Hand-over note after my visit to the fisheries institute.

They survey shellfish beds and trawl damage on the shelf, and want scientists to see the bottom themselves. They need a two-person research submersible for 100 m, carried and launched by their survey ship. They would take two boats a year. The ship's engineer does the upkeep with hand tools, a lathe and a welding set.

**Crew and work**
- Two people and 40 kg of gear. Diving weight varies by 15 kg either way, and the boat must still hang neutral.
- The pilot sees around the boat; the observer watches the bottom ahead. Viewports follow ASME PVHO-1.
- It picks up samples of up to 5 kg from the ground it stands on.
- Four hours at full continuous power ahead, recharged from the ship's 48 V supply.
- At standstill it pushes 700 N ahead and 350 N sideways, and it turns on the spot.

**Ship**
- Hangar space: 4.7 m long, 2.0 m wide, 3.0 m high, aerials included.
- The crane lifts 3.5 t, with the crew aboard, on one hook that needs an eye of at least 60 mm.
- On the surface it needs 400 kg of reserve lift, so that the hatch can be opened at sea.

**Safety**
- Nothing that holds back the sea may fail above 160 m.
- With all current gone, the crew must be able to gain 100 kg of lift by hand.
- Air for both people for 72 hours if the boat is stuck.
- A boat stuck at 100 m must be able to show the ship where it lies.

It lives in salt water and on an open deck, and it will be set down on sand and stones.

## Design

At 100 m the sea presses with 1025 × 9.81 × 100 = 1.0 MPa, and at 160 m with 1.6 MPa. That sizes the hull. The hangar's 2.0 m and the crane's 3.5 t settle most of the layout.

**Two people in a two-metre width**

A sphere is the lightest pressure hull, but two people need about 1.6 m inside it. That leaves 200 mm on each side for batteries and tanks. I take a cylinder 1160 mm across and 1240 mm long, with a spherical bow and a 35° stern cone, which leaves 420 mm a side. The pilot sits under a tower with six ports. The observer lies on the floor behind two bow windows.

The wall is 7.94 mm S355. Hoop stress at 100 m is 1.0 × 580 / 7.94 = 73 MPa, so buckling decides. With two ring frames the longest bay is 665 mm, and the usual short-cylinder formula gives collapse near 3.9 MPa. Without frames it would be about 2.0 MPa, too little once the rolled shell is slightly out of round. The tower's opening removes 310 × 7.94 = 2460 mm² of wall on each side. A 19 mm neck, reaching from 50 mm inside the hull to 95 mm above its crown, puts back 153 × 19 = 2900 mm².

The bare sealing faces on hull and pods are 316 stainless. The seats of hatch, panes and covers are finished after they are welded in, because welding would pull a finished seat out of true. The panes are 90° acrylic cones that the sea pushes tighter.

**Batteries, ballast and weight**

Full power ahead is 48 V × 45 A = 2.2 kW. With lamps and instruments I allow 2.7 kW, or 11 kWh in four hours. Sixteen 6 V, 200 Ah lead-acid blocks hold 19 kWh nominally, and perhaps 14 at this rate. In the cabin they would put 480 kg and their hydrogen beside the crew. They go into two pods of 16-inch pipe, low at the sides, on trays that slide out aft. Even counted as an endless tube, a pod buckles at about 1.8 MPa, or 180 m. Its flat cover, 22 mm thick, sees 1.24 × 1.6 × (192/22)² = 151 MPa at 160 m; 316 yields at 205.

The side ballast tanks are open to the sea below, so their pressed steel shells can be 2.3 mm thick. Blown, they lift about 480 kg. A 50-litre trim tank gives 20 kg either way. Five steel slabs in the keel weigh 141 kg and hang on a bar. A quarter turn of a 370 mm lever lets them go: 30 N m asks for about 80 N at the grip.

**Pushing, steering and holding station**

A rudder has little grip astern. I let the whole duct swing ±45°, together with its motor, so no shaft has to bend. The motor gives 8.2 N m and a 4:1 reducer brings about 31 to the propeller, which I expect to take 30 at 433 rpm and push 790 N. If all that push acted across the duct, 200 mm behind the stock, it would ask for 158 N m. The steering cylinder gives at least 165 over the range.

A tunnel amidships would cut through the cabin. Two tunnels, one near each end, sit 2510 mm apart in aluminium beams along the top. Each should push 200 N, taking 5 to 6 N m from a 6.2 N m motor. Run against each other they turn the boat with 200 × 2.51 = 500 N m. All three motors are filled with oil at sea pressure, so their housings carry no depth load.

**Reaching the ground**

The shoulder is 1230 mm above the skids. From there to the middle of the grip is 1250 mm with the arm straight, so the jaws reach the ground. Five kilograms at that reach ask for 61 N m, and I estimate 100 more for the arm's own weight in air. The shoulder gives at least 195. Steering, slew, shoulder and elbow share one type of hydraulic cylinder, 25/16 × 100, so one spare serves all four. Closed valves hold the joints. The arm has no encoders, because the operator watches it.

**Making two a year**

Nothing here pays for elaborate tooling. Most pieces are laser- or plasma-cut plate, rolled or bent where needed, and turned rings. The bow halves and tank shells are pressed, and the tail shell is vacuum-formed over a wooden tool. Beams and fin are welded 5052 with screwed panels. Motors, cylinders, cells, flasks and instruments are bought. Eighteen zinc anodes protect the metal.

The leads of the pods, the main motor and the aft tunnel enter through a plate in the stern cone, and those of the fore beam through a pad ahead of the tower. The five power leads end at the hull in straight plugs that pass the grommets, so they can be changed without cutting them.

The hull is welded, its seats finished, then painted. Cabin equipment goes in through the tower before the hatch is fitted. The beams slide between the tank walls and are bolted from above. Main thruster, fin, pods and arm follow. For survey, the tank shells unscrew.

**Check against the brief**

- Two people, 40 kg of gear, ±15 kg: the trim tank's ±20 kg covers the swing. Hanging neutral is missed so far, since my two mass figures below differ by more than that. Once she has been weighed and floated, fixed lead or foam must make up the rest before hand-over; if she is 130 kg too heavy, that takes 130 / (1.025 − 0.2) = 158 litres of foam at 200 kg/m³, and room for it has still to be found. The model has no such lead or foam yet.
- View: not shown yet. There are six ports and two windows, but no tower port looks dead ahead or dead astern; sight lines must be drawn, and a camera added for any gap. The PVHO-1 calculations and proof tests are still to be done.
- 5 kg from the ground: met by calculation on level ground, though the middle of the grip has only 20 mm of reach to spare; for stones under the skids the forearm must be longer.
- Four hours: about five at 2.7 kW; to be tested. There is no charger aboard, so the ship's 48 V supply must rise to about 56 V to fill the cells, with a blower clearing the pods meanwhile. Each boat is therefore handed over with that blower and a step-up charger for the ship's deck. An ignition-protected flow switch in each pod's outlet hose must cut the charger out when air stops flowing through either pod, so that hydrogen can't gather there. Blower, charger and switches aren't in the model yet.
- 700 N ahead, 350 N sideways, turning on the spot: 790 N, 400 N and 500 N m expected; to be tested.
- Hangar: met. Length is 4.21 m of 4.7 with the duct swung to its worst angle, width 1.75 m of 2.0, height 2.62 m to the aerial and about 2.7 m with the hatch open, of 3.0.
- Crane: met. I budget 2750 kg empty and 3000 kg with crew and gear. My item list runs nearer 3130 kg, or 3160 with that foam, against 3500, so the boat must be weighed. The eye is 70 mm, against 60. Whether she hangs level must be worked out before the first lift.
- 400 kg of surface lift: 480 kg, if the shells' rubber seals hold air; to be tested.
- 160 m: to be tested. By hand calculation the pods hold to 180 m and the hull's cylinder, without its openings, far deeper; the rest, above all tower opening, hatch, bow and panes, still has to be worked out.
- 100 kg by hand: met. The slabs give 141 × (1 − 1.025/7.85) = 123 kg.
- 72 hours: oxygen is 25 l × 200 bar = 5000 l, or 92 hours at 54 l/h. Soda lime and a cold emergency battery are estimated at 80 hours; to be tested.
- Showing the place: met in still water, by a marker buoy on 150 m of line; what current it bears is still to be calculated.
- Salt water, sand and stones: not shown. How long 5.2 kg of zinc lasts, and what a skid bears on one stone, are sums still to do.
- Upkeep: mostly screws and turned parts; I must ask whether the ship's set welds aluminium.

Some weak spots stay open. The hatch opening is 540 mm, but three locking wedges narrow it to 464. The observer lies under the pilot's seat with less than 300 mm above the couch. The institute must say whether its people fit both. No thruster pushes up or down, so depth is held by trim alone. The tunnels sit high, and full side push will heel the boat about 5°. Whether surveys allow that is another question for them. The propeller motors have almost no torque to spare; if it runs short, the blades need a finer pitch. The pod bolts grip with an estimated 13 kN each, against 11 on the worst one in a 2 g landing; harder landings would need dowels.

design.py (build123d, millimetres) builds the pieces and their assembly, and ends with product, the parts list, where each made piece names the folder of its shop programs. Its other words: bodies: what moves as one, the first standing still; joins: how the copies of a body hold; joints: a tree, each at 0 in the pose drawn; stops: copies that meet at the end of a range; loops: pins that close a linkage; couples: gears, screws, belts and cables; followers: pushed along until they touch; springs: their two ends; cables: drawn only; order: each copy with the way it comes from, and how far; show: about six seconds of the product at work; carries: the load of its use; yearly: how many are made in a year; spec: the ratings, loads, sizes and flows of such a product; drives: what moves each axis; tools: tool points with their payload; balances: it walks, flies, swims or balances; unit: two parts of one bought reducer or screw. Part 1 of 7:

FILE: design.py
"""X forward, y to port, z up from the skids; x = 0 on the tower's axis."""

from collections import namedtuple
from math import acos, acosh, asin, atan, atan2, cos, cosh, degrees, hypot, radians, sin, sinh, sqrt, tan

from build123d import *


# Stock thicknesses
SKIN, SHEET, DECK, FRAME, WALL, PLATE, SLAB = 1.9, 3.04, 4.76, 6.35, 7.94, 9.53, 19.05
BEND_R = 8  # inside radius of bends in deck plate
FIT, SEALANT = 0.2, 0.15  # gaps left for a weld, and for bedding compound
PITCH = {3: 0.5, 4: 0.7, 5: 0.8, 6: 1, 8: 1.25, 10: 1.5, 12: 1.75, 16: 2, 24: 3}
CORE = {3: 2.5, 4: 3.3, 5: 4.2, 6: 5, 8: 6.8, 10: 8.5, 12: 10.2, 16: 14, 24: 21}  # tap drills
CLEAR = {3: 3.4, 4: 4.5, 5: 5.5, 6: 6.6, 8: 9, 10: 11, 12: 13.5, 16: 17.5}
O_RINGS = {"Plate seal": (273.6, 4), "Port seal": (108.4, 4), "Window seal": (397.2, 7), "Spindle seal": (20.2, 3), "Pod seal": (378.6, 4), "Main seal ring": (113.2, 3), "Cap seal": (83.2, 3)}  # bore, cord

NUT_HOLE = {5: 6.4, 6: 8.7, 8: 10.5}  # for self-clinching nuts
PANEL_M, WASHER_T, SHELL_WASHER = 6, 1.6, 18  # the thread of all panels' screws, and washers
GROMMET, TUNNEL_GROMMET, SMALL_GROMMET, HARNESS_SLOT = 40, 32, 20, (260, 50)  # their holes
Gland = namedtuple("Gland", "d flats height thread nut bore")
TANK_GLAND, FLASH_GLAND = Gland(40, 53, 46, 18, 9.5, 30), Gland(20, 25, 27, 14, 6, 13)
SPIGOT_PLAY, TIGHT, KNURL = 0.25, 0.02, 5  # in a welded bore; a pressed pin's excess, and its knurl's length

# Pressure hull
AXIS_Z = 1030
HULL_R, HULL_AFT, HULL_FORE = 580, -690, 550
HULL_IN = HULL_R - WALL
FRAME_IN, FRAME_XS, FLOOR_DROP = 510, (-345, 330), 380
FLOOR_Z = AXIS_Z - FLOOR_DROP + DECK
FLOOR_HALF = 330
CONE_ANGLE, CONE_HOLE_R = 35, 200
CONE_X = HULL_AFT - PLATE
BOW_R, BOW_RING_R = 760, 599
SEAM_X = HULL_FORE + PLATE
BOW_X = SEAM_X - sqrt(BOW_R**2 - HULL_R**2)  # centre of the bow's sphere
STERN_X, STERN_BORE, STERN_SCREW_R, STERN_GLAND_R = -1265, 280, 168, 95
STERN_SEAT_T, STERN_PLATE_T, STERN_SPIGOT, STERN_POWER_R, POWER_M = 45, 22, 18, 42, 24
PAD_X, PAD_R, PAD_Z, PAD_T, PAD_GLAND_R = 445, 75, 1625, 40, 40
TOWER_R, TOWER_TOP = 310, 1950
NECK_TOP, NECK_STUB = 1705, 50  # the tower's heavy foot, and how far it stands into the hull
VALVE_BOSS, VALVE_BOSS_HOLE, HULL_VALVE_XS, HULL_VALVE_LEAN = (44.3, 36), 44.5, (-405, -480, -555, -630), 10.5  # overhead, behind the pilot
PIPES = ("oxygen", "air", "starboard blow", "vent", "sea", "trim", "port blow", "depth")  # one for each hull valve, starboard first
FOOT_D, FOOT_Y, FOOT_TOP, AFT_FOOT_XS, FORE_FOOT_XS = 31.75, 194.5, 1612, (-670, -300), (300, 520)  # the beams stand on these
SEAT_STOCK = 0.4  # a side, left on every sealing bore and cone until the welding is done
PORT_Z, PORT_BEARINGS = 1810, (24, 83, 142, -24, -83, -142)
WINDOW_BEARINGS = (22, -22)
EYE_X, EYE_Z, EYE_OUT, EYE_IN = -393, 2035, 135, 70

# A viewport: its seat, the 90 degree acrylic cone, the O-ring, and the ring that keeps them in through a rubber gasket, as in ASME PVHO-1
Viewport = namedtuple("Viewport", "face outer_r depth pane_r pane_t land cord gasket clear_r screw_r screws")
PORT = Viewport(316, 82.5, 36, 55, 22, 4.8, 4, 3, 48, 71, 8)
WINDOW = Viewport(805, 238, 105, 200, 55, 8.2, 7, 4, 190, 222, 16)
SQUEEZED = 0.8  # what is left of a rubber seal's thickness when it is fitted

# Hatch
COAMING_R, OPENING_R, COAMING_T, COAMING_HOLE_R = 350, 270, 25.4, 332
COAMING_TOP, HATCH_Z, HATCH_SEAT_R = TOWER_TOP + COAMING_T, TOWER_TOP + 24, 322
HATCH_SEAL_R, HATCH_GROOVE, HATCH_SEAL_H = 285, (10.5, 6.4), 8
LID_R, LID_T, DISH_R, DISH_RIM_R = 320, 17, 800, 300
DISH_Z = HATCH_Z + LID_T - sqrt(DISH_R**2 - DISH_RIM_R**2)  # centre of the dish's sphere
LID_VALVES = ((17.5, 205), (17.5, 238))  # equalising and relief valve: lean from upright, and bearing
HINGE_X, HINGE_Z, HINGE_PIN, HINGE_ARM_Y, HINGE_LUG_Y, HATCH_SWING = 365, 2030, 20, 90, 100.5, 115
HINGE_FLOAT = 2  # up and down in the lugs' slots, so that the lid finds its seat
CATCH_R, CATCH_ANGLE, CATCH_HOLE, SECTOR = 42, -35, 12.5, (55, -50, 100)  # the plunger that holds the lid open, and the sector it slides on
SPRING_R, SPRING_WIRE, SPRING_LEN, HINGE_BAR = 40, 12, 174, 15.875
SPRING_REACH = SPRING_R + SPRING_WIRE / 2 + HINGE_BAR / 2
Leg = namedtuple("Leg", "root way bar length")  # where it leaves the coil and where it points, in degrees; how far along it meets its bar
LID_LEG, LUG_LEG = Leg(105, 195, 85, 98), Leg(0, -90, 72, 85)  # the fixed one hangs plumb, so that it doesn't lift the pin in its slots
BOSS_R, BOSS_LEN, SPINDLE, HATCH_BOSS_Z = 45, 60, 25, 2008
DOG_Z, DOG_R, DOG_W, CLAW_R, CLAW_BEND = 1991, 200, 30, 258, 18  # the dog lies up in the lid, over the pilot's head, and its claws reach down
WEDGE_R, WEDGE, LAND, RAMP = 232, (57.15, 15.875), (-30, 45), (30, 4)
DOG_SCREW_R, DOG_SET = 244, 4  # its screws are set to draw the lid down on its seat
WEDGE_Z = TOWER_TOP - WEDGE[1]
CLAW_Z = WEDGE_Z - DOG_SET - PLATE
WHEEL_R, WHEEL_ROD = 180, 15.875  # the handwheel inside
Plunger = namedtuple("Plunger", "d length ball stroke")
DETENT, DETENT_LEAD, DETENT_GAP, DETENT_HOLE = Plunger(16, 24, 10, 3.5), 28, 0.8, 6  # its ball drops into the wedge with 80 N, and holds the dog shut with 20 N m
HANDLE_D, HANDLE_LEN, THRUST_T = 12, 160, 3
SPINDLE_TURN, STOP_PIN, STOP_PIN_R = 90, 10, 35

# Drop weight
RELEASE_X, RELEASE_BOSS_Z, WEIGHT, WEIGHT_SLOT, SLABS = -30, 412, (350, 395, 25.4), (124, 44), 4
WEIGHT_CAP = (380, 478)  # only this top slab comes near the keel's walls, so that the stack can't wedge between them at any list
WEIGHT_PLAY = 2  # under the boss, and round the spindle, so that rust and growth can't jam it
WEIGHT_Z = RELEASE_BOSS_Z - WEIGHT_PLAY - (SLABS + 1) * WEIGHT[2]
LEVER_R, LEVER_Z, LEVER_ANGLE, LEVER_HUB, GRIP, SAFETY_R, SAFETY_LIFT = 370, 620, 40, 50, (22, 220), 335, 60  # the release lever, under the floor

# Side tanks: an ellipsoid of thin shells, closed by upright walls on the hull
SKIN_X, SKIN_A, SKIN_B, SHELL, TAIL_SHELL = -140, 1380, 700, 2.28, 4
TANK_Y = 245
TANK_OUT = TANK_Y + FRAME
TANK_A, TANK_B = 1291, 655  # outline of the walls
RIM_T, RIM_GAP, RIM_BANDS = 3, 4, (45, 66, 25, 45)  # the seal under a shell's rim, its bead in the seams, and its width at wall, fender, bow and tower
RIM_LIP = 20  # how far under the skin its lips reach, on the bow ring and the tower
FENDER_H, FENDER_T, FENDER_IN = 44.45, 19.05, 695.4
FENDER_ARCS = ((2219, 7.45), (2669, 18), (2219, 9), (1489, 14), (799, 19.16))  # radius and angle, from the bow ring to the tank wall
TAIL_FENDER_R, TAIL_FENDER_SWEEP = 385, 72
TAB_R, TAB_W, TAB_H, TAB_PITCH, TAB_XS = 600, 30, 120, 96, (330, 30, -270, -580, -930, -1375)
TAIL_TAB_Y, TAIL_SHELL_Z = 205, (612, 1262)
SEAM_TAB, SEAM_MITRE, TAIL_SEAM_XS = (25.4, 44, 32), 28, (-1325, -1200)
SEAM_XS = {-1: (-1300, -1190, -880, -520, -180, 150, 450), 1: (-1260, -960, -620, -270, 250, 470)}  # below and above the fender
VENT_AT, SOUNDER_AT, FLASH_WAY = (-260, 52), (-1200, 12), (375, -4.5)  # x, and degrees above the fender
FLOOD_AT = ((-650, -62), (-450, -63), (-350, -64), (-250, -64), (-50, -64), (50, -64))  # the sea comes in and is blown out here
KEEL_Z, KEEL_AFT, CROSS_XS, CROSS_Z = 250, -925, (-510, 180), (100, 335)
TANK_WAY, CROWN_VENT_AT, FITTING_HOLE = (-1130, 1250), (-365, 1634), 50
HAND_HOLE_AT, HAND_HOLE, HAND_COVER, HAND_SCREW_CIRCLE, GASKET = (-1270, 1190), 130, 190, 162, 2
KEEL_FLOAT, KEEL_FLOAT_XS, KEEL_FLOAT_Z = (265, 370), (-660, -372), 70  # between the pods
FORE_FLOAT = 335  # its length, ahead of the fore cross beam
STRINGER_HOLES = ((-1180, 345, 130), (-1020, 445, 110), (-860, 530, 90), (-620, 616, 40), (-380, 634, 60), (-200, 638, 60), (60, 634, 60), (230, 626, 50))
KEEL_ANODES, STRINGER_ANODES, SADDLE_ANODE = ((-1235, 850), (-1120, 745)), ((-490, 622), (-70, 636)), (422, 220)  # in each tank and in the stern's well, under the stringers, on the pods

# Beam
BEAM_HALF, BEAM_TOP, OVERHANG = 220, 1720, 6
BEAM_IN, BEAM_UNDER = BEAM_HALF - FRAME, BEAM_TOP - DECK
TAIL_TOP, SLOPE_AFT, SLOPE_FORE, BEAM_END = 1980, -1905, -945, 237
TAIL_X, TAIL_R, POST_D, POST_X = -1965, 385, 38.1, -2290
BELLY_Z, BELLY_SLOPE, BELLY_END = 1423, 13.2, -1345  # upper face at TAIL_X
SEAM = 20  # between two panels
TUNNEL_R, AFT_TUNNEL, FORE_TUNNEL = 157.5, (-1640, 1560), (870, 1500)
TRIM_AT, COVER_R, COVER_FOOT_R, COVER_SCREW_R, COVER_DOME = (-1255, 1525), 218, 178, 203, 29
TRIM_HALF, TRIM_BOSS_D, AIR_HOLE = 140, 32, 12  # the trim tank has the pods' section
BEAM_BOSS_D, BEAM_BOSS_LEN, PANEL_SLOT, PANEL_SLOT_AT, PANEL_RISE = 36, 37, (40, 15), (-995, 1538), 30
AFT_PANEL_SCREWS = ((-1857, 1900), (-1857, 1692), (-1857, 1462), (-1528, 1809), (-1490, 1358), (-985, 1664))
MID_PANEL_SCREWS = ((-900, 1664), (-580, 1675), (-275, 1685))
TAIL_PANEL_SCREWS = ((-1943, 1911), (-1943, 1696), (-1943, 1488))
FORE_PANEL_SCREWS = ((330, 1680), (587, 1650), (767, 1640), (1030, 1660), (1102, 1660), (1340, 1500), (1010, 1335), (800, 1312))
TAIL_TAB_ANGLE, FIN_TAB_ANGLES, PANEL_TAB, TAB_MITRE = 42, (35, 72), (25.4, 95, 68), 6.5  # width, length, hole from the root
FORE_BELLY = ((800, 1280), (1015, 1280), (1380, 1450))  # upper face
NOSE_X, NOSE_FLOOR_Z, NOSE_FLOOR_AFT, NOSE_SCREWS = 1605, 1625, 1060, ((1425, 1672), (1560, 1672))
SHELF_Z, SHELF_FORE = 1732, -1640
AFT_PACK_X, FORE_PACK_X, PACK, PACK_HOLES = -1760, 1170, (180, 200, 120), (140, 226)
TAIL_LID_SCREWS = ((-1935, 126), (-1935, -126), (-2150, 112), (-2150, -112))
NOSE_LID_X, NOSE_LID, NOSE_LID_SCREWS = 1460, (440, 210), (400, 184)
BUOY_X, BUOY_R, BUOY_H, BUOY_CORNER, BUOY_FOOT, BUOY_SPACER = -820, 190, 138, 12, 22, 22.225
STEM_TIP, STEM_LAND, STEM_WAY, LATCH_REACH = 14, 4, 48, 4
STEM_D, LATCH_Z, LATCH_PIN, LATCH_STROKE, LATCH, REEL = 25, 1695, 8, 10, (80, 50, 40), (150, 76)  # the buoy's release
MAST_STUD = 28
COMPASS, COMPASS_X, COMPASS_PITCH = (70, 40), 1748, 50  # a fluxgate in the aluminium nose, 900 ahead of the steel hull
Loop = namedtuple("Loop", "rod span height radius")
GRAB_LOOP, GRAB_RAIL, LID_HANDLE = Loop(9.525, 110, 48, 26), Loop(12.7, 320, 68, 38), Loop(12.7, 115, 62, 22)
LOOP_ZS, LOOP_ANGLE, DECK_LOOP_XS, RAIL_X, RAIL_Y = (1790, 1585), 4.5, (950, 1748), -1348, 170
GUARD_D, GUARD_END, TUBE_WALL = 31.75, -1430, 3.175

# Fin
FIN_HALF, FIN_TOP, FIN_FORE, FIN_TAIL_X, FIN_TAIL_R, FIN_POST_X = 400, 605, KEEL_AFT - PLATE, -1875, 430, -2283
FIN_IN, FIN_UNDER = FIN_HALF - FRAME, FIN_TOP - DECK
FIN_SOLE, FIN_KNEE, FIN_SLOPE, FIN_SEAM_X = 38.1, -1330, 11.3, -1803
FIN_BOLTS = tuple((y, z) for y in (-160, 160) for z in (110, 250, 390))
FIN_PANEL_SCREWS = ((-1755, 535), (-1755, 185), (-1540, 535), (-1540, 140), (-1270, 535), (-990, 535), (-1270, 90), (-990, 90))
FIN_TAIL_SCREWS = ((-1850, 535), (-1850, 200))
ANODE, ANODES, ANODE_PITCH = (28, 90, 18), ((-1390, 104), (-1355, 98), (-1320, 92)), 30
HORN_SCREWS, STRIP_SCREW = ((-883, 477), (-660, 410)), (FIN_SEAM_X, 357)
DECK_STRIP, DECK_STRIP_AT = (310, 25), (-1245, 385)
FLASKS, FLASK_EAR, CRADLE_Y = ((-1118, 290, 102), (-1332, 290, 102), (-1575, 335, 112)), 22, 200  # x, z and radius: two of air, one of oxygen
BAND_T, BAND_W, BAND_STRETCH = 5, 30, 5  # rubber collars, stretched over the flasks, take up the 1% by which their diameters differ
DOOR_X, DOOR_SCREWS, DOOR_HOLES, DOOR_HOLE = -1226, ((-1195, 535), (-1195, 90)), ((-1325, 330), (-1575, 350)), 130  # the port door ends aft of the pod; a hand reaches the flasks' valves through it
FILLERS, FILLER_HOLE = {"Air filler": (-1050, 550), "Oxygen filler": (-1130, 550)}, 36  # the flasks are charged here, above the port pod
HEADS, HEAD = {"Sounder head": (-1230, -290), "Log head": (-1030, -290)}, Gland(40, 53, 22, 30, 9.5, 0)  # they look down through the fin's bottom, between its skids
FLOAT_T, FLOAT_H, FLOAT_WAY, FIN_FLOATS = 104, 370, -173, {"Fin float": (720, (37, -68)), "Tail float": (480, (-278, -173))}  # width, and places along the floor
FIN_WAY = (-1080, 478)

# Battery pods
POD_Y, POD_R, POD_AFT, POD_FORE, POD_SKID = 650, 203.2, -1165, 870, (50.8, 38.1, -1100, 670)  # 16 inch pipe
POD_Z, POD_IN = POD_R + POD_SKID[1], POD_R - FRAME
FLANGE_R, FLANGE_T, POD_BORE_R, POD_SCREW_R, POD_COVER_T = 225, 24, 192.5, 211, 18
HEAD_CROWN, HEAD_KNUCKLE = 330, 60
POD_SCREW_COUNT, POD_BOSS_XS, POD_BOSS_D = 12, (-1080, -1000, -920, 740), 38  # for the plug, and for the relief valve and two purge valves
POD_BAND, POD_STUD, POD_STUDS = (770, 860), (19.05, 14), ((-960, 45), (-1112, 99))  # x, and lean from upright
SADDLE_TIP, POD_RIB = 62, 18
SADDLE_BOLTS = tuple((y, z) for y in (300, 380) for z in (135, 220, 305))  # M16 at 65 kN, on bare faces: they slip at 13 kN, and a 2 g landing puts 11 on the worst
CELL, CELLS, TERMINAL, TRAY_AFT, TRAY_LEN, TRAY_DROP = (180, 260, 250), 8, (90, 14), -1135, 1995, 130
TRAY_T, CELL_X = 3.42, -750  # where the cells lie trims the boat level
CELL_PAD, CELL_GAP = (60, 200, 10), 7  # sponge rubber takes up the 2 mm by which each block may differ
CELL_PITCH = CELL[0] + CELL_GAP

# Steering, and the slew that shares its pieces
STOCK_X, STOCK_D, THRUST_Z = -1945, 44.45, 1010
STOCK_HOLE, MAGNET_SEAT = 44.5, 10.1
BUSH_H, BUSH_SPIGOT, BUSH_SCREW_R = 25, 60, 43
TILLER, TILLER_T, TILLER_HUB, ANCHOR = 55, 22, 72, 277  # the ram bottoms short of dead centre
STEER_RANGE, SLEW_RANGE = 45, 60
TILLER_W, TILLER_PIN_ANGLE, STOP_POST, STOP_POST_R, STOCK_FLOAT = 32, 35, (31.75, 38), 78, 1
RAM_CLOSED, RAM_STROKE, RAM_EYE_W, PIN, EYE_BUSH = 230, 100, 19.6, 16, (18, 15)  # hydraulic cylinder 25/16 x 100

# Main thruster, along its axis from the stock aft
SLEEVE_R, SLEEVE_SPAN, HOUSING_R, HOUSING_FORE, HOUSING_LEN = 82.55, (-115, 65), 76, -135, 200
DUCT_IN, DUCT_AFT, DUCT_AFT_R, DUCT_CORNER, NOSE_TUBE, NOSE_TUBE_R, NOSE_TUBE_Z = 260, 330, 283, 6, 41.275, 281.4, 71
GRILLE_PITCH, GRILLE_BAR, GRILLE_SCREW_R = 56, 8, 269
MAIN_BORE, MAIN_SCREW_R, REDUCER_Z, REDUCER_SCREW_R, REDUCER_RATIO = 118, 67.5, 104, 30, 4
PROP_Z, PROP_HUB_R, PROP_R, PROP_CHORDS = 290, 42, 254, (50, 170)
PROP_PITCH_ANGLE, PROP_PITCH_R, PROP_ROLL_R, PROP_SKEW = 21.5, 110, 300, 60  # the blade's angle at this radius, and its roll
Motor = namedtuple("Motor", "od stack gap_d bore z")
MAIN_MOTOR, TUNNEL_MOTOR = Motor(115, 50, 87, 72, 28), Motor(85, 60, 63, 51, 24)
Bearing = namedtuple("Bearing", "bore od width split")
SMALL_BEARING, LARGE_BEARING = Bearing(17, 35, 10, 22.8), Bearing(25, 52, 15, 33.6)  # 6003 and 6205
JOURNAL, PROP_JOURNAL = ((b.bore + 0.01) / 2 for b in (SMALL_BEARING, LARGE_BEARING))  # radii of their seats, m5 and k5
END_FLOAT, BOND = 0.5, 0.025  # room behind each shaft's floating bearing, and a side round what is set in retaining compound

# Tunnel thrusters
BODY_R, BODY_LEN, BODY_Y, BODY_BORE, BODY_SCREW_R, SPIDER_SCREW_R = 55, 125, -85, 88, 49.5, 42
FAN_Z, FAN_HUB_R, FAN_R, FAN_CHORDS, FAN_PITCH_ANGLE = BODY_LEN + 17, 28, 152, (38, 80), 11
FAN_BEARING_Z = BODY_LEN - 33

# Arm
ARM_X, DRUM_R, DRUM_Z, SHOULDER_Z = 1585, 190, 1355, 1230
UPPER_LEN, UPPER_ANGLE, ELBOW_BEND, ARM_GAP, CHEEK_GAP = 530, -100, -46, 44, 23.9
SHOULDER_CRANK, ELBOW_CRANK, SHOULDER_RAM, ELBOW_RAM = (65, 35), (55, -104), (280, 26), (250, -26)
ARM_TIES, ARM_TIE_D = ((150, -16), (400, 18)), 31.75
FOREARM_LEN, WRIST_LEN, WRIST_R, WRIST_SCREWS, HAND_SCREW_R = 290, 130, 43, (30, 66), 36.5
GRIP_LEN, JAW_X, JAW_Y, JAW_LEN, JAW_T, JAW_LAP, JAW_OPEN, JAW_SLOT_PIN = 154, 205, 28, 110, 19, 12.5, 27, 8
JAW_STROKE, GRIP_RANGE, PISTON_Z = 14, 6.5, 100  # its opening spring lies behind the piston
SHOULDER_RANGE, ELBOW_RANGE, WRIST_RANGE = (0, 90), (0, 120), 90

# Lamp, camera and flash on the starboard side: foot, and lean from upright
CAMERA_AT, CAMERA_LEAN, LAMP_AT, LAMP_LEAN, FLASH_AT, FLASH_LEAN = (1261, 1664), 16, (1105, 1420), 18, (621, 529), 24
CAMERA_HOLES, LAMP_HOLES = 160, 84

# Cabin
SEAT_X, SEAT, SEAT_BOARD, SEAT_FLANGE, CUSHION_W = -90, (240, 450, 310), 420, 50, 360  # the observer lies under it, between its legs
COUCH, COUCH_XS, CUSHION_T = (240, 400, 20), (-560, -315, -70, 175, 420), 30  # 985 from the seat to the dog, and 295 over the couch
WALL_RAIL, WALL_Y, WALL_RAIL_DZ, CABIN_PANEL, PANEL_XS, PANEL_SCREW_PITCH = 31.75, 470, 232, (320, 500), (-168, 163), 260
WIDE_U, NARROW_U, WAY_U = -62, 97, 35  # a panel's two columns of units, and the way for their leads
PCB, PCB_AT, PCB_STAND = (200, 100), (WIDE_U, -110), 10
PCB_HOLES = [(x, y) for x in (-95, -28, 28, 95) for y in (-45, 45)]
VALVE_XS, VALVE_Y, SUPPLY_AT, STICK_PLUG_AT = (-70, -42, -14, 14, 42, 70), 43, (92, 18), (0, -44)  # the board's terminals
Unit = namedtuple("Unit", "length width height")
CONTROLLER, CONTACTOR, FUSE_BLOCK, CONVERTER = Unit(150, 110, 55), Unit(80, 80, 75), Unit(80, 100, 45), Unit(80, 140, 45)
STOP_BOX, STICK_BOX, BLOW_BOX, SWITCH_BOX = Unit(70, 68, 56), Unit(80, 60, 130), Unit(150, 70, 50), Unit(150, 70, 50)
GAUGE_BOX, MONITOR_BOX, RADIO_BOX, SPARE_CELLS = Unit(150, 110, 45), Unit(150, 130, 90), Unit(150, 70, 80), Unit(200, 130, 400)
METER_BOX, RESCUER = Unit(80, 110, 45), Unit(80, 190, 120)
EAR, UNIT_M = 12, 4  # from a unit's end to its screw, and that screw's thread


# ---------------------------------------------------------------- Drawing aids

Via = namedtuple("Via", "u v")  # a point that an arc passes on its way between two corners
LOW, HIGH = (Align.CENTER, Align.CENTER, Align.MIN), (Align.CENTER, Align.CENTER, Align.MAX)
UP, DOWN, FORE, AFT, TO_PORT, TO_STARBOARD = (0, 0, 1), (0, 0, -1), (1, 0, 0), (-1, 0, 0), (0, 1, 0), (0, -1, 0)
SIDES = (-1, 1)  # starboard, port
AT = {}  # the places of each piece's copies


def outline(*corners, bevel=False):
    """A face through corners (u, v). A third number rounds that corner, or chamfers it with bevel."""
    points, ends, edges = [Vector(c[0], c[1]) for c in corners], [], []
    for k, (corner, p) in enumerate(zip(corners, points)):
        if len(corner) == 2:
            ends.append((p, p))
            continue
        a, b = (points[k - 1] - p).normalized(), (points[(k + 1) % len(points)] - p).normalized()
        half = radians(a.get_angle(b)) / 2
        back = corner[2] if bevel else corner[2] / tan(half)
        ends.append((p + a * back, p + b * back))
    for k, corner in enumerate(corners):
        (start, end), after = ends[k], (k + 1) % len(corners)
        if isinstance(corner, Via):
            edges.append(Edge.make_three_point_arc(ends[k - 1][1], start, ends[after][0]))
            continue
        if len(corner) == 3:
            edges.append(Edge.make_line(start, end) if bevel else Edge.make_tangent_arc(start, points[k] - start, end))
        if not isinstance(corners[after], Via) and (ends[after][0] - end).length > 1e-6:
            edges.append(Edge.make_line(end, ends[after][0]))
    return Face(Wire(edges))


def section(*corners):
    """Half of a round piece, as (radius, z) or (radius, z, chamfer)."""
    return Plane.XZ * outline(*corners, bevel=True)


def folded(path, t, r):
    """The edge of a sheet of thickness t that lies to the left of path, bent with inside radius r."""
    points = [Vector(*p) for p in path]
    ways = [(b - a).normalized() for a, b in zip(points, points[1:])]
    near, far = [], []
    for p, a, b in zip(points, ways[:1] + ways, ways + ways[-1:]):
        q, turn = p + Vector(-a.Y - b.Y, a.X + b.X) * (t / (1 + a.dot(b))), a.cross(b).Z
        radii = ((r + t,), (r,)) if turn > 1e-9 else ((r,), (r + t,)) if turn < -1e-9 else ((), ())
        near.append((p.X, p.Y, *radii[0]))
        far.append((q.X, q.Y, *radii[1]))
    return outline(*near, *far[::-1])


def rod_path(points, r):
    """The centre line of a rod that is bent with radius r at each inner point."""
    face = outline(points[0], *[(*p, r) for p in points[1:-1]], points[-1])
    chord = (Vector(*points[0]) + Vector(*points[-1])) / 2
    return Wire([e for e in face.edges() if (e @ 0.5 - chord).length > 1e-6])


def round_section(path, d, wall=0):
    at = Plane(path @ 0, z_dir=path % 0)
    return Face(Wire.make_circle(d / 2, at), [Wire.make_circle(d / 2 - wall, at)] if wall else [])


def plated(skin, t):
    """A rolled plate on the outside of this face; its edges stand square to the sheet, as the laser leaves them."""
    return max((Solid.thicken(skin, way * t) for way in (1, -1)), key=lambda s: s.volume)


def polar(r, angle, about=(0, 0)):
    return about[0] + r * cos(radians(angle)), about[1] + r * sin(radians(angle))


def circle_of(r, count, start=0, about=(0, 0)):
    return [polar(r, start + 360 * k / count, about) for k in range(count)]


def corners_of(length, width, about=(0, 0)):
    return [(about[0] + a * length / 2, about[1] + b * width / 2) for a in SIDES for b in SIDES]


def facing(point, way, x=None):
    return Location(Plane(tuple(point), x_dir=x, z_dir=way))


def upright(y):
    """For a plate drawn in (x, z): its thickness runs from y to starboard."""
    return Location(Plane.XZ.offset(-y))


def both_sides(y, t):
    return [upright(-y), upright(y + t)]


def across(x):
    """For a plate drawn in (y, z): its thickness runs from x forward."""
    return Location(Plane.YZ.offset(x))


def on_sides(y, points, sides=SIDES):
    return [facing((x, side * y, z), (0, side, 0), FORE) for side in sides for x, z in points]


def on_each(places, points, z=0):
    return [place * Pos(*p, z) for place in places for p in points]


def holes(d, *points):
    with Locations(*points):
        Circle(d / 2, mode=Mode.SUBTRACT)


def drill(d, depth, *places):
    with Locations(*places):
        Cylinder(d / 2, depth, align=HIGH, mode=Mode.SUBTRACT)


def blind(d, depth, *places):
    """Holes that end in the drill's point."""
    cutter = Solid.revolve(section((0, 0), (d / 2, 0), (d / 2, -depth), (0, -depth - 0.3 * d)), 360, Axis.Z)
    with Locations(*places):
        add(cutter, mode=Mode.SUBTRACT)


def tap(d, depth, *places):
    """Blind threads; the core hole runs on for two and a half pitches."""
    core, floor = CORE[d] / 2, -depth - 2.5 * PITCH[d]
    cutter = Solid.revolve(section((0, 0), (d / 2, 0), (d / 2, -depth), (core, -depth), (core, floor), (0, floor - 0.6 * core)), 360, Axis.Z)
    with Locations(*places):
        add(cutter, mode=Mode.SUBTRACT)


def at_z(z, points):
    return [Pos(*p, z) for p in points]


def from_below(z, points):
    return [Pos(*p, z) * Rot(180, 0, 0) for p in points]


def cross_hole(d, z, length, angle=0):
    drill(d, length, facing((*polar(length / 2, angle), z), (*polar(1, angle), 0)))


def behind(places, depth):
    """Places for the nuts of these screws, so far down their shanks."""
    return [place * Pos(0, 0, -depth) * Rot(180, 0, 0) for place in places]


def seal_groove(r, z, cord, play=0.06):
    """Corners of a groove from z onward in a spigot of radius r, which squeezes its O-ring by a fifth."""
    floor, width = r + play - 0.8 * cord, round(1.35 * cord, 1)
    return (r, z), (floor, z), (floor, z + width), (r, z + width)


def make_ring(outer, inner, length):
    with BuildPart() as ring:
        with BuildSketch():
            Circle(outer / 2)
            if inner:
                holes(inner, (0, 0))
        extrude(amount=length)
    return ring.part


# ---------------------------------------------------------------- Pressure hull

HULL = Pos(0, 0, AXIS_Z)
PORTS = [facing((*polar(PORT.face, a), PORT_Z), (*polar(1, a), 0), UP) for a in PORT_BEARINGS]
BOW_HALVES = [HULL * Pos(BOW_X, 0, 0) * Rot(roll, 0, 0) * facing((0, 0, 0), (*polar(1, WINDOW_BEARINGS[0]), 0), (*polar(1, WINDOW_BEARINGS[0] + 90), 0)) for roll in (0, 180)]
WINDOWS = [half * Pos(0, 0, WINDOW.face) for half in BOW_HALVES]
STERN = facing((STERN_X, 0, AXIS_Z), AFT, UP)
STERN_GLANDS, STERN_POWER, PAD_GLANDS = circle_of(STERN_GLAND_R, 13, 15), circle_of(STERN_POWER_R, 3), [*circle_of(PAD_GLAND_R, 5), (0, 0)]  # the last on each is a tunnel thruster's
CROWN_VALVES = [Rot(-side * HULL_VALVE_LEAN, 0, 0) * Pos(x, 0, HULL_R - WALL / 2) for side in SIDES for x in HULL_VALVE_XS]
FOOT_MITRE = degrees(asin(FOOT_Y / HULL_R))
FOOT_H = FOOT_TOP - AXIS_Z - sqrt(HULL_R**2 - FOOT_Y**2) - 0.05
FEET = [(x, side * FOOT_Y) for x in AFT_FOOT_XS + FORE_FOOT_XS for side in SIDES]


def hull_shell(*openings):
    skin = Face.revolve(Edge.make_line((HULL_AFT, HULL_IN, 0), (HULL_FORE, HULL_IN, 0)), 180, Axis.X)
    skin = skin.cut(*[place * Solid.make_cylinder(r, 4 * HULL_R, Plane((0, 0, -2 * HULL_R))) for place, r in openings])
    with BuildPart() as shell:
        add(plated(skin.faces()[0], WALL))
    return shell.part


def make_upper_hull_shell():
    return hull_shell((Pos(), TOWER_R + FIT), (Pos(PAD_X, 0), PAD_R + FIT), *[(place, VALVE_BOSS_HOLE / 2) for place in CROWN_VALVES])


def make_lower_hull_shell():
    return hull_shell((Pos(RELEASE_X, 0), BOSS_R + FIT))


def hull_ring(r):
    chord = sqrt(FRAME_IN**2 - FLOOR_DROP**2)
    with BuildPart() as ring:
        with BuildSketch():
            Circle(r)
            add(outline((-chord, -FLOOR_DROP), (chord, -FLOOR_DROP), Via(0, FRAME_IN)), mode=Mode.SUBTRACT)
            holes(110, (0, -470))  # limber hole
        extrude(amount=PLATE)
    return ring.part


def make_ring_frame():
    return hull_ring(HULL_IN - FIT)


def make_stern_ring():
    return hull_ring(HULL_R)


def make_bow_ring():
    return hull_ring(BOW_RING_R)


def cone_line():
    """The inside of the stern cone as (radius, z): z = 0 at the rim, and forward."""
    rim = HULL_R - WALL * cos(radians(CONE_ANGLE))
    return [(r, (r - rim) / tan(radians(CONE_ANGLE))) for r in (CONE_HOLE_R - 10, rim)]


def make_stern_cone():
    with BuildPart() as cone:
        revolve(Plane.XZ * folded(cone_line()[::-1], WALL, 0), Axis.Z)
        Cylinder(CONE_HOLE_R, 4 * HULL_R, mode=Mode.SUBTRACT)
    return cone.part


def make_bow_half():
    """Half of the spherical bow, with z on its window's axis."""
    beyond = Rot(0, -WINDOW_BEARINGS[0], 0) * Pos(0.45 * FIT, -BOW_R, SEAM_X - BOW_X)
    with BuildPart() as half:
        Sphere(BOW_R, rotation=(0, 90, 0))
        Sphere(BOW_R - WALL, rotation=(0, 90, 0), mode=Mode.SUBTRACT)
        add(beyond * Solid.make_box(BOW_R, 2 * BOW_R, BOW_R), mode=Mode.INTERSECT)
        Cylinder(WINDOW.outer_r + FIT, 3 * BOW_R, mode=Mode.SUBTRACT)
    return half.part


def make_tower_neck():
    """Makes up for the plate that the tower's opening takes out of the hull."""
    r = TOWER_R - SLAB
    skin = Face.revolve(Edge.make_line((-r, 0, 400), (-r, 0, NECK_TOP - AXIS_Z)), 360, Axis.Z)
    saddle = Solid.make_cylinder(HULL_IN - NECK_STUB, 4 * r, Plane((-2 * r, 0, 0), z_dir=FORE))
    with BuildPart() as neck:
        add(plated(skin.cut(saddle).faces()[0], SLAB))
    return neck.part


def make_tower():
    r = TOWER_R - PLATE
    skin = Face.revolve(Edge.make_line((-r, 0, NECK_TOP - AXIS_Z), (-r, 0, TOWER_TOP - AXIS_Z)), 360, Axis.Z)
    ports = [Solid.make_cylinder(PORT.outer_r + FIT, 2 * r, Plane((0, 0, PORT_Z - AXIS_Z), x_dir=UP, z_dir=(*polar(1, a), 0))) for a in PORT_BEARINGS]
    with BuildPart() as tower:
        add(plated(skin.cut(*ports).faces()[0], PLATE))
    return tower.part


def make_valve_boss():
    r, half = (size / 2 for size in VALVE_BOSS)
    with BuildPart() as boss:
        revolve(section((0, half), (r, half, 1), (r, -half, 1), (0, -half)), Axis.Z)
        drill(16, 2 * half, (0, 0, half))
    return boss.part


def make_beam_foot():
    with BuildPart() as foot:
        Cylinder(FOOT_D / 2, 2 * FOOT_H, align=HIGH)
        split(bisect_by=Plane(Pos(0, 0, -FOOT_H) * Rot(0, FOOT_MITRE, 0)))
        tap(12, 21, (0, 0))
    return foot.part


def viewport_screws(v):
    return circle_of(v.screw_r, v.screws, 180 / v.screws)


def pane_sunk(v):
    """The ring lands on the seat, and the pane lies this far under it, so that it can swell against its gasket."""
    return SQUEEZED * v.gasket


def viewport_seat(v, stock=0):
    rebate, throat = v.pane_r + SQUEEZED * v.cord - stock, v.pane_r - (v.pane_t - v.land) - 4  # the cone runs on past the pane, which creeps inward
    top = stock - pane_sunk(v)
    flare, land = min(v.depth - pane_sunk(v) - v.pane_t - 8, 40), top - v.land
    with BuildPart() as seat:
        revolve(section((v.outer_r, 0, 1), (rebate, 0, 0.5 + stock), (rebate, land), (v.pane_r, land), (throat, top - v.pane_t - 4), (throat, flare - v.depth), (throat + flare, -v.depth), (v.outer_r, -v.depth, 1)), Axis.Z)
        tap(8, 13, *viewport_screws(v))
    return seat.part


def viewport_gasket(v):
    return make_ring(2 * (v.pane_r + SQUEEZED * v.cord) - FIT, 2 * v.clear_r, v.gasket)


def viewport_pane(v):
    with BuildPart() as pane:
        revolve(section((0, 0), (v.pane_r, 0, 1), (v.pane_r, -v.land), (v.pane_r - v.pane_t + v.land, -v.pane_t), (0, -v.pane_t)), Axis.Z)
    return pane.part


def viewport_ring(v):
    with BuildPart() as ring:
        with BuildSketch():
            Circle(v.outer_r)
            holes(2 * v.clear_r, (0, 0))
            holes(CLEAR[8], *viewport_screws(v))
        extrude(amount=PLATE)
    return ring.part


def make_port_seat():
    return viewport_seat(PORT)


def make_port_pane():
    return viewport_pane(PORT)


def make_port_gasket():
    return viewport_gasket(PORT)


def make_port_ring():
    return viewport_ring(PORT)


def make_window_seat():
    return viewport_seat(WINDOW)


def make_window_pane():
    return viewport_pane(WINDOW)


def make_window_gasket():
    return viewport_gasket(WINDOW)


def make_window_ring():
    return viewport_ring(WINDOW)


def make_stern_seat(stock=0):
    bore = STERN_BORE / 2 - stock
    with BuildPart() as seat:
        revolve(section((CONE_HOLE_R - FIT, 0, 1), (bore, 0, 2 + stock), (bore, -STERN_SEAT_T, 1 + stock), (CONE_HOLE_R - FIT, -STERN_SEAT_T, 1)), Axis.Z)
        tap(10, 17, *circle_of(STERN_SCREW_R, 12))
    return seat.part


def make_penetrator_plate():
    r = STERN_BORE / 2 - SPIGOT_PLAY
    with BuildPart() as plate:
        revolve(section((0, STERN_PLATE_T), (0, -STERN_SPIGOT), (r, -STERN_SPIGOT, 1.5), *seal_groove(r, -12, 4, SPIGOT_PLAY), (r, 0), (185, 0, 0.5), (185, STERN_PLATE_T, 1)), Axis.Z)
        drill(CLEAR[10], STERN_PLATE_T, *at_z(STERN_PLATE_T, circle_of(STERN_SCREW_R, 12)))
        drill(16, 50, *at_z(STERN_PLATE_T, STERN_GLANDS))
        drill(POWER_M, 50, *at_z(STERN_PLATE_T, STERN_POWER))
    return plate.part


def make_penetrator_pad():
    with BuildPart() as pad:
        revolve(section((0, 0), (PAD_R, 0, 1), (PAD_R, -PAD_T, 1), (0, -PAD_T)), Axis.Z)
        drill(16, PAD_T, *PAD_GLANDS)
    return pad.part


def make_lifting_lug():
    foot = AXIS_Z + HULL_R
    with BuildPart() as lug:
        with BuildSketch():
            add(outline((-TOWER_R, foot), (-TOWER_R, TOWER_TOP - 8), (-COAMING_R - 8, TOWER_TOP - 8, 4), (-COAMING_R - 8, EYE_Z), (-425, EYE_Z), (-425, 1740, 60), (-480, foot)))
            with Locations((EYE_X, EYE_Z)):
                Circle(EYE_OUT / 2)
            holes(EYE_IN, (EYE_X, EYE_Z))
            add(outline((-TOWER_R, 1745), (-372, 1745, 20), (-372, 1895, 20), (-TOWER_R, 1895)), mode=Mode.SUBTRACT)
        extrude(amount=SLAB)
    return lug.part


AT["Lower hull shell"] = [HULL * Rot(180, 0, 0)]
AT["Upper hull shell"] = AT["Tower neck"] = AT["Tower"] = [HULL]
AT["Ring frame"] = [HULL * across(x) for x in FRAME_XS]
AT["Stern ring"] = [HULL * across(CONE_X)]
AT["Bow ring"] = [HULL * across(HULL_FORE)]
AT["Stern cone"] = [HULL * across(CONE_X)]
AT["Bow half"] = BOW_HALVES
AT["Stern seat"] = AT["Penetrator plate"] = [STERN]
AT["Plate seal"] = [STERN * Pos(0, 0, -9.3)]
AT["Plate screw"] = on_each([STERN], circle_of(STERN_SCREW_R, 12), STERN_PLATE_T)
AT["Penetrator pad"] = [Pos(PAD_X, 0, PAD_Z)]
AT["Penetrator"] = on_each([STERN], STERN_GLANDS[:-1], STERN_PLATE_T) + on_each(AT["Penetrator pad"], PAD_GLANDS[:-1])
AT["Thruster penetrator"] = AT["Thruster lead plug"] = on_each([STERN], STERN_GLANDS[-1:], STERN_PLATE_T) + on_each(AT["Penetrator pad"], PAD_GLANDS[-1:])
AT["Power penetrator"] = AT["Power lead plug"] = on_each([STERN], STERN_POWER, STERN_PLATE_T)
AT["Valve boss"] = [HULL * place for place in CROWN_VALVES]
AT["Hull fitting"] = [boss * Pos(0, 0, VALVE_BOSS[1] / 2) * Rot(0, 0, 180 - 45 * SIDES[k // 4]) for k, boss in enumerate(AT["Valve boss"])]
AT["Hull valve"] = behind(AT["Valve boss"], VALVE_BOSS[1] / 2)
AT["Beam foot"] = [facing((x, y, FOOT_TOP), UP, (0, y, 0)) for x, y in FEET]
AT["Lifting lug"] = [upright(SLAB / 2)]
for kind, viewport, seats in (("Port", PORT, PORTS), ("Window", WINDOW, WINDOWS)):
    AT[f"{kind} seat"] = AT[f"{kind} ring"] = seats
    AT[f"{kind} pane"] = AT[f"{kind} gasket"] = on_each(seats, [(0, 0)], -pane_sunk(viewport))
    AT[f"{kind} seal"] = on_each(AT[f"{kind} pane"], [(0, 0)], -viewport.land / 2)
    AT[f"{kind} screw"] = on_each(seats, viewport_screws(viewport), PLATE)


# ---------------------------------------------------------------- Hatch and drop weight

COAMING_HOLES = circle_of(COAMING_HOLE_R, 4, 45)
DOG_ANGLES = (20, 140, 260)  # the first claw carries the detent
DETENT_AT = (sqrt(DOG_SCREW_R**2 - DETENT_LEAD**2), DETENT_LEAD)
DETENT_IN = DETENT.stroke - DETENT_GAP - (DETENT.ball - sqrt(DETENT.ball**2 - DETENT_HOLE**2)) / 2  # how far the ball is pushed in when it sits in its hole
ARM_BAR, LUG_BAR = (polar(leg.bar, leg.way, polar(SPRING_REACH, leg.root, (HINGE_X, HINGE_Z))) for leg in (LID_LEG, LUG_LEG))
HANDLE_RISE = BOSS_LEN + THRUST_T + HANDLE_D / 2  # above the foot of a spindle boss
SPINDLE_GROOVE = 25
STOP_LAG = degrees(asin((HANDLE_D + STOP_PIN + 0.06) / 2 / STOP_PIN_R))
STOP_PINS = [polar(STOP_PIN_R, a) for a in (-STOP_LAG, SPINDLE_TURN + STOP_LAG)]
LID_BOSSES = [Rot(0, 0, bearing) * Rot(0, tilt, 0) * Pos(0, 0, DISH_R + FRAME / 2) for tilt, bearing in LID_VALVES]
CATCH_AT, PLUNGER_THREAD, PLUNGER_PIN = polar(CATCH_R, CATCH_ANGLE, (HINGE_X, HINGE_Z)), 26, 8
LEVER = Pos(RELEASE_X, 0, LEVER_Z) * Rot(0, 0, LEVER_ANGLE)
LEVER_PIN_Z, LEVER_MIDDLE = LEVER_Z + SLAB / 2 - RELEASE_BOSS_Z, (LEVER * Pos(170, 0)).position


def make_coaming():
    width, depth = HATCH_GROOVE
    with BuildPart() as coaming:
        with BuildSketch():
            Circle(COAMING_R)
            holes(2 * OPENING_R, (0, 0))
            holes(11, *COAMING_HOLES)  # drains
        extrude(amount=COAMING_T)
        drill(2 * HATCH_SEAT_R, COAMING_TOP - HATCH_Z, (0, 0, COAMING_T))
        with BuildSketch(Plane.XY.offset(HATCH_Z - TOWER_TOP)):
            Circle(HATCH_SEAL_R + width)
            holes(2 * HATCH_SEAL_R, (0, 0))
        extrude(amount=-depth, mode=Mode.SUBTRACT)
    return coaming.part


def make_hatch_seal():
    """Its lip leans outward: a hand can pull the lid down on it, and the sea presses it tight."""
    inner, outer = HATCH_SEAL_R + 0.05, HATCH_SEAL_R + HATCH_GROOVE[0] - 0.05
    with BuildPart() as seal:
        revolve(section((inner, 0), (outer, 0), (outer, 3.5), (inner + 5, 3.5), (outer - 1, HATCH_SEAL_H - 1.5), (outer - 2, HATCH_SEAL_H), (inner, 4.5)), Axis.Z)
    return seal.part


def make_dog_wedge():
    (length, height), (crest, end) = WEDGE, LAND
    with BuildPart() as wedge:
        with BuildSketch():
            add(outline((crest - RAMP[0], 0), (crest - RAMP[0], RAMP[1] - height), (crest, -height), (end, -height), (end, 0)))
        extrude(amount=length)
        drill(DETENT_HOLE, height, facing((DETENT_AT[1], -height, DETENT_AT[0] - WEDGE_R), (0, -1, 0)))
    return wedge.part


def make_lid_ring():  # cut from 19.05 plate, and faced after welding
    return make_ring(2 * LID_R, 2 * OPENING_R, LID_T)


def dish_arc(r, start, end):
    """An arc of a dish that is hollow toward +z, about the origin; angles from the axis."""
    return polar(r, start - 90), Via(*polar(r, (start + end) / 2 - 90)), polar(r, end - 90)


def make_lid_dish():
    rim = degrees(asin(DISH_RIM_R / DISH_R))
    with BuildPart() as dish:
        revolve(section(*dish_arc(DISH_R, 1, rim), *dish_arc(DISH_R + FRAME, rim, 1)), Axis.Z)
        Cylinder(BOSS_R + FIT, 3 * DISH_R, mode=Mode.SUBTRACT)
        drill(VALVE_BOSS_HOLE, 20, *[Rot(180, 0, 0) * place * Pos(0, 0, 10) for place in LID_BOSSES])
    return dish.part


def make_spindle_boss():
    with BuildPart() as boss:
        revolve(section((BOSS_R, 0, 1), (BOSS_R, BOSS_LEN, 1), (SPINDLE / 2, BOSS_LEN, 1), (SPINDLE / 2, 0, 1.5)), Axis.Z)
        blind(STOP_PIN, 17, *at_z(BOSS_LEN, STOP_PINS))
    return boss.part


def spindle(foot, foot_r, top):
    """z = 0 where the shoulder bears under the boss."""
    r = SPINDLE / 2 - 0.04
    with BuildPart() as shaft:
        revolve(section((0, top), (0, foot), (foot_r, foot, 1), (foot_r, -FIT, 0.5), (r, -FIT), *seal_groove(r, SPINDLE_GROOVE, 3), (r, top, 1)), Axis.Z)
        cross_hole(HANDLE_D, HANDLE_RISE, 2 * SPINDLE)
    return shaft.part


def make_dog_spindle():
    return spindle(DOG_Z + PLATE - HATCH_BOSS_Z, 17, HANDLE_RISE + 14)


def make_release_spindle():
    with BuildPart() as shaft:
        add(spindle(WEIGHT_Z - RELEASE_BOSS_Z - 34, WEIGHT_SLOT[1] / 2 - WEIGHT_PLAY, LEVER_PIN_Z + SLAB / 2 + 2))
        cross_hole(16, WEIGHT_Z - RELEASE_BOSS_Z - 8, 50)
        cross_hole(8, LEVER_PIN_Z, 50, LEVER_ANGLE + 90)
    return shaft.part


def make_release_lever():  # 80 N on its grip give 30 N m
    r, end = LEVER_HUB / 2, 18
    with BuildPart() as lever:
        with BuildSketch():
            add(outline((r, r), (0, r), Via(-r, 0), (0, -r), (r, -r), (LEVER_R, -end), Via(LEVER_R + end, 0), (LEVER_R, end)))
            holes(SPINDLE, (0, 0))
            holes(16, (LEVER_R, 0))
            holes(8.5, (SAFETY_R, 0))
        extrude(amount=SLAB)
        drill(8, LEVER_HUB, facing((0, r, SLAB / 2), TO_PORT))
    return lever.part


def make_thrust_washer():
    with BuildPart() as washer:
        revolve(section((25, 0, 0.5), (25, THRUST_T, 0.5), (SPINDLE / 2 + 0.2, THRUST_T), (SPINDLE / 2 + 0.2, 0)), Axis.Z)
    return washer.part


def make_hatch_dog():
    arms = [Rot(0, 0, a) * Pos(*p) for a in DOG_ANGLES for p in ((DOG_R, -DOG_W / 2), (DOG_R, DOG_W / 2), polar(40, 60))]
    with BuildPart() as dog:
        with BuildSketch():
            add(outline(*[(p.position.X, p.position.Y, 40 if k % 3 == 2 else 2) for k, p in enumerate(arms)]))
        extrude(amount=PLATE)
    return dog.part


def claw(width):
    foot = DOG_R - PLATE
    with BuildPart() as hook:
        extrude(upright(-DOG_W / 2) * folded(((foot, DOG_Z - CLAW_Z), (foot, 0), (CLAW_R, 0)), PLATE, CLAW_BEND), width, dir=TO_PORT)
        drill(10, PLATE, (DOG_SCREW_R, 0, PLATE))
    return hook.part


def make_dog_claw():
    return claw(DOG_W)


def make_detent_claw():
    with BuildPart() as hook:
        add(claw(DOG_W + DETENT_LEAD + 2))
        drill(DETENT.d, PLATE, (*DETENT_AT, PLATE))
    return hook.part


def wheel_path():
    return Wire([Edge.make_three_point_arc(*[polar(WHEEL_R, a) for a in (0, 90, 180)])])


def make_handwheel_half():
    path = wheel_path()
    with BuildPart() as rim:
        sweep(round_section(path, WHEEL_ROD), path)
    return rim.part

def make_hinge_arm():
    edge = sqrt(COAMING_R**2 - HINGE_ARM_Y**2) + 0.02
    shut = lambda x, z: polar(hypot(x - HINGE_X, z - HINGE_Z), degrees(atan2(z - HINGE_Z, x - HINGE_X)) + HATCH_SWING, (HINGE_X, HINGE_Z))
    tail = shut(edge, HINGE_Z - 10), shut(edge, COAMING_TOP - 10), (*shut(edge + 22, COAMING_TOP - 10), 8)  # lands on the coaming's side
    hinge, (r, start, end) = (HINGE_X, HINGE_Z), SECTOR
    with BuildPart() as arm:
        with BuildSketch():
            add(outline((205, 2004), (305, 1994), (HINGE_X - 10, HINGE_Z - 24, 20), *tail, (HINGE_X + 5, HINGE_Z + 32, 30), (225, 2094, 14), (205, 2050, 14)))
            add(outline(hinge, polar(r, start, hinge), Via(*polar(r, (start + end) / 2, hinge)), polar(r, end, hinge), polar(30, end + 45, hinge)))
            holes(2 * sqrt((DISH_R + FRAME) ** 2 - HINGE_ARM_Y**2) + FIT, (0, DISH_Z))
            holes(CATCH_HOLE, polar(CATCH_R, CATCH_ANGLE + HATCH_SWING, hinge))
            holes(HINGE_PIN + 0.2, (HINGE_X, HINGE_Z))
        extrude(amount=PLATE)
    return arm.part


def make_hinge_lug():
    heel, edge = (sqrt(r**2 - HINGE_LUG_Y**2) + FIT for r in (HATCH_SEAT_R + 4, COAMING_R))
    x, z = LUG_BAR
    with BuildPart() as lug:
        with BuildSketch():
            add(outline((heel, COAMING_TOP), (edge, COAMING_TOP), (edge, TOWER_TOP), (x + 14, z - 18, 14), (470, 1990, 14), (462, 2032, 14), (400, 2036, 20), (385, HINGE_Z + 28, 20), (340, HINGE_Z + 28, 20)))
            holes(16, CATCH_AT)
            with Locations((HINGE_X, HINGE_Z)):
                SlotCenterToCenter(2 * HINGE_FLOAT, HINGE_PIN + 0.4, rotation=90, mode=Mode.SUBTRACT)
        extrude(amount=PLATE)
    return lug.part


def make_arm_bar():
    return make_ring(HINGE_BAR, 0, 2 * HINGE_ARM_Y)


def make_lug_bar():
    return make_ring(HINGE_BAR, 0, 2 * HINGE_LUG_Y)


def make_hinge_pin():
    length = 2 * (HINGE_LUG_Y + PLATE) + 0.4
    with BuildPart() as pin:
        revolve(section((0, 5), (16, 5, 1), (16, 0), (HINGE_PIN / 2, 0), (HINGE_PIN / 2, -length, 1), (0, -length)), Axis.Z)
        tap(8, 16, *from_below(-length, [(0, 0)]))
    return pin.part


def spring_leg(leg, side):
    """Its root, with z along it."""
    return facing((*polar(SPRING_R, leg.root), side * (SPRING_LEN - SPRING_WIRE) / 2), (*polar(1, leg.way), 0))


def make_hatch_spring():  # it takes 119 of the 136 N m with which the lid lies shut, and balances it at 75 degrees
    with BuildPart() as spring:
        Cylinder(SPRING_R + SPRING_WIRE / 2 + 0.1, SPRING_LEN + 0.2)
        Cylinder(SPRING_R - SPRING_WIRE / 2 - 0.1, SPRING_LEN + 0.2, mode=Mode.SUBTRACT)
        for leg, side in zip((LUG_LEG, LID_LEG), SIDES):
            with Locations(spring_leg(leg, side)):
                Cylinder(SPRING_WIRE / 2, leg.length, align=LOW)
    return spring.part


def make_spring_mandrel():  # one of two
    r, bore, length = SPRING_R - SPRING_WIRE / 2 - 1.25, HINGE_PIN / 2 + 0.25, HINGE_ARM_Y - 0.5
    with BuildPart() as mandrel:
        revolve(section((r, 0, 1), (r, length, 1), (bore, length, 1), (bore, 0, 1)), Axis.Z)
    return mandrel.part


def loop_path(size):
    return rod_path([(-size.span / 2, 0), (-size.span / 2, size.height), (size.span / 2, size.height), (size.span / 2, 0)], size.radius)


def loop(size):
    path = loop_path(size)
    with BuildPart() as rod:
        sweep(round_section(path, size.rod), path)
    return rod.part


def make_lid_handle():
    return loop(LID_HANDLE)


def slab(length, width):
    with BuildPart() as weight:
        with BuildSketch():
            RectangleRounded(length, width, 20)
            SlotOverall(*WEIGHT_SLOT, rotation=90, mode=Mode.SUBTRACT)
        extrude(amount=WEIGHT[2])
    return weight.part


def make_weight_slab():
    return slab(*WEIGHT[:2])


def make_weight_cap():
    return slab(*WEIGHT_CAP)


HANDLE_SEAT = sqrt((DISH_R + FRAME) ** 2 - (LID_HANDLE.span / 2 - LID_HANDLE.rod / 2) ** 2) + 0.05
SPINDLES = [Pos(0, 0, HATCH_BOSS_Z), Pos(RELEASE_X, 0, RELEASE_BOSS_Z)]
AT["Coaming"] = [Pos(0, 0, TOWER_TOP)]
AT["Dog wedge"] = [Rot(0, 0, a) * Pos(WEDGE_R, 0, TOWER_TOP) * across(0) for a in DOG_ANGLES]
AT["Hatch seal"] = [Pos(0, 0, HATCH_Z - HATCH_GROOVE[1])]
AT["Lid ring"] = [Pos(0, 0, HATCH_Z)]
AT["Lid dish"] = [Pos(0, 0, DISH_Z) * Rot(180, 0, 0)]
AT["Lid handle"] = [Pos(0, 0, DISH_Z) * Rot(0, -13, 0) * Pos(0, 0, HANDLE_SEAT) * upright(0)]
AT["Spindle boss"] = [SPINDLES[0] * Rot(0, 0, -SPINDLE_TURN), SPINDLES[1]]
AT["Stop pin"] = on_each(AT["Spindle boss"], STOP_PINS, BOSS_LEN - 15)
AT["Dog spindle"], AT["Release spindle"] = SPINDLES[:1], SPINDLES[1:]
AT["Spindle seal"] = on_each(SPINDLES, [(0, 0)], SPINDLE_GROOVE + 2)
AT["Thrust washer"] = on_each(SPINDLES, [(0, 0)], BOSS_LEN)
AT["Spindle handle"] = [place * facing((-HANDLE_LEN / 2, 0, HANDLE_RISE), FORE) for place in SPINDLES]
AT["Hatch dog"] = [Pos(0, 0, DOG_Z)]
AT["Handwheel half"] = [Pos(0, 0, DOG_Z - WHEEL_ROD / 2) * Rot(0, 0, DOG_ANGLES[0] + a) for a in (0, 180)]
AT["Detent claw"], AT["Dog claw"] = ([Pos(0, 0, CLAW_Z) * Rot(0, 0, a) for a in angles] for angles in (DOG_ANGLES[:1], DOG_ANGLES[1:]))
AT["Detent body"] = [Rot(0, 0, DOG_ANGLES[0]) * Pos(*DETENT_AT, WEDGE_Z - DETENT_GAP)]
AT["Detent ball"] = on_each(AT["Detent body"], [(0, 0)], -DETENT_IN)
AT["Dog screw"] = from_below(WEDGE_Z - 30, [polar(DOG_SCREW_R, a) for a in DOG_ANGLES])
AT["Dog nut"] = from_below(CLAW_Z, [polar(DOG_SCREW_R, a) for a in DOG_ANGLES])
AT["Valve boss"] += [Pos(0, 0, DISH_Z) * place for place in LID_BOSSES]
AT["Hull valve"] += behind(AT["Valve boss"][-2:], VALVE_BOSS[1] / 2)
AT["Breather"], AT["Cabin relief"] = ([boss * Pos(0, 0, VALVE_BOSS[1] / 2)] for boss in AT["Valve boss"][-2:])
AT["Catch body"] = on_sides(HINGE_LUG_Y + PLUNGER_THREAD, [CATCH_AT], [-1])
AT["Catch plunger"] = on_sides(HINGE_ARM_Y + PLATE + PLUNGER_PIN + PLUNGER_THREAD, [CATCH_AT], [-1])
AT["Catch nut"] = on_sides(HINGE_LUG_Y + PLATE, [CATCH_AT], [-1])
AT["Release lever"] = [LEVER]
AT["Lever pin"] = [LEVER * facing((0, -LEVER_HUB / 2, SLAB / 2), TO_PORT)]
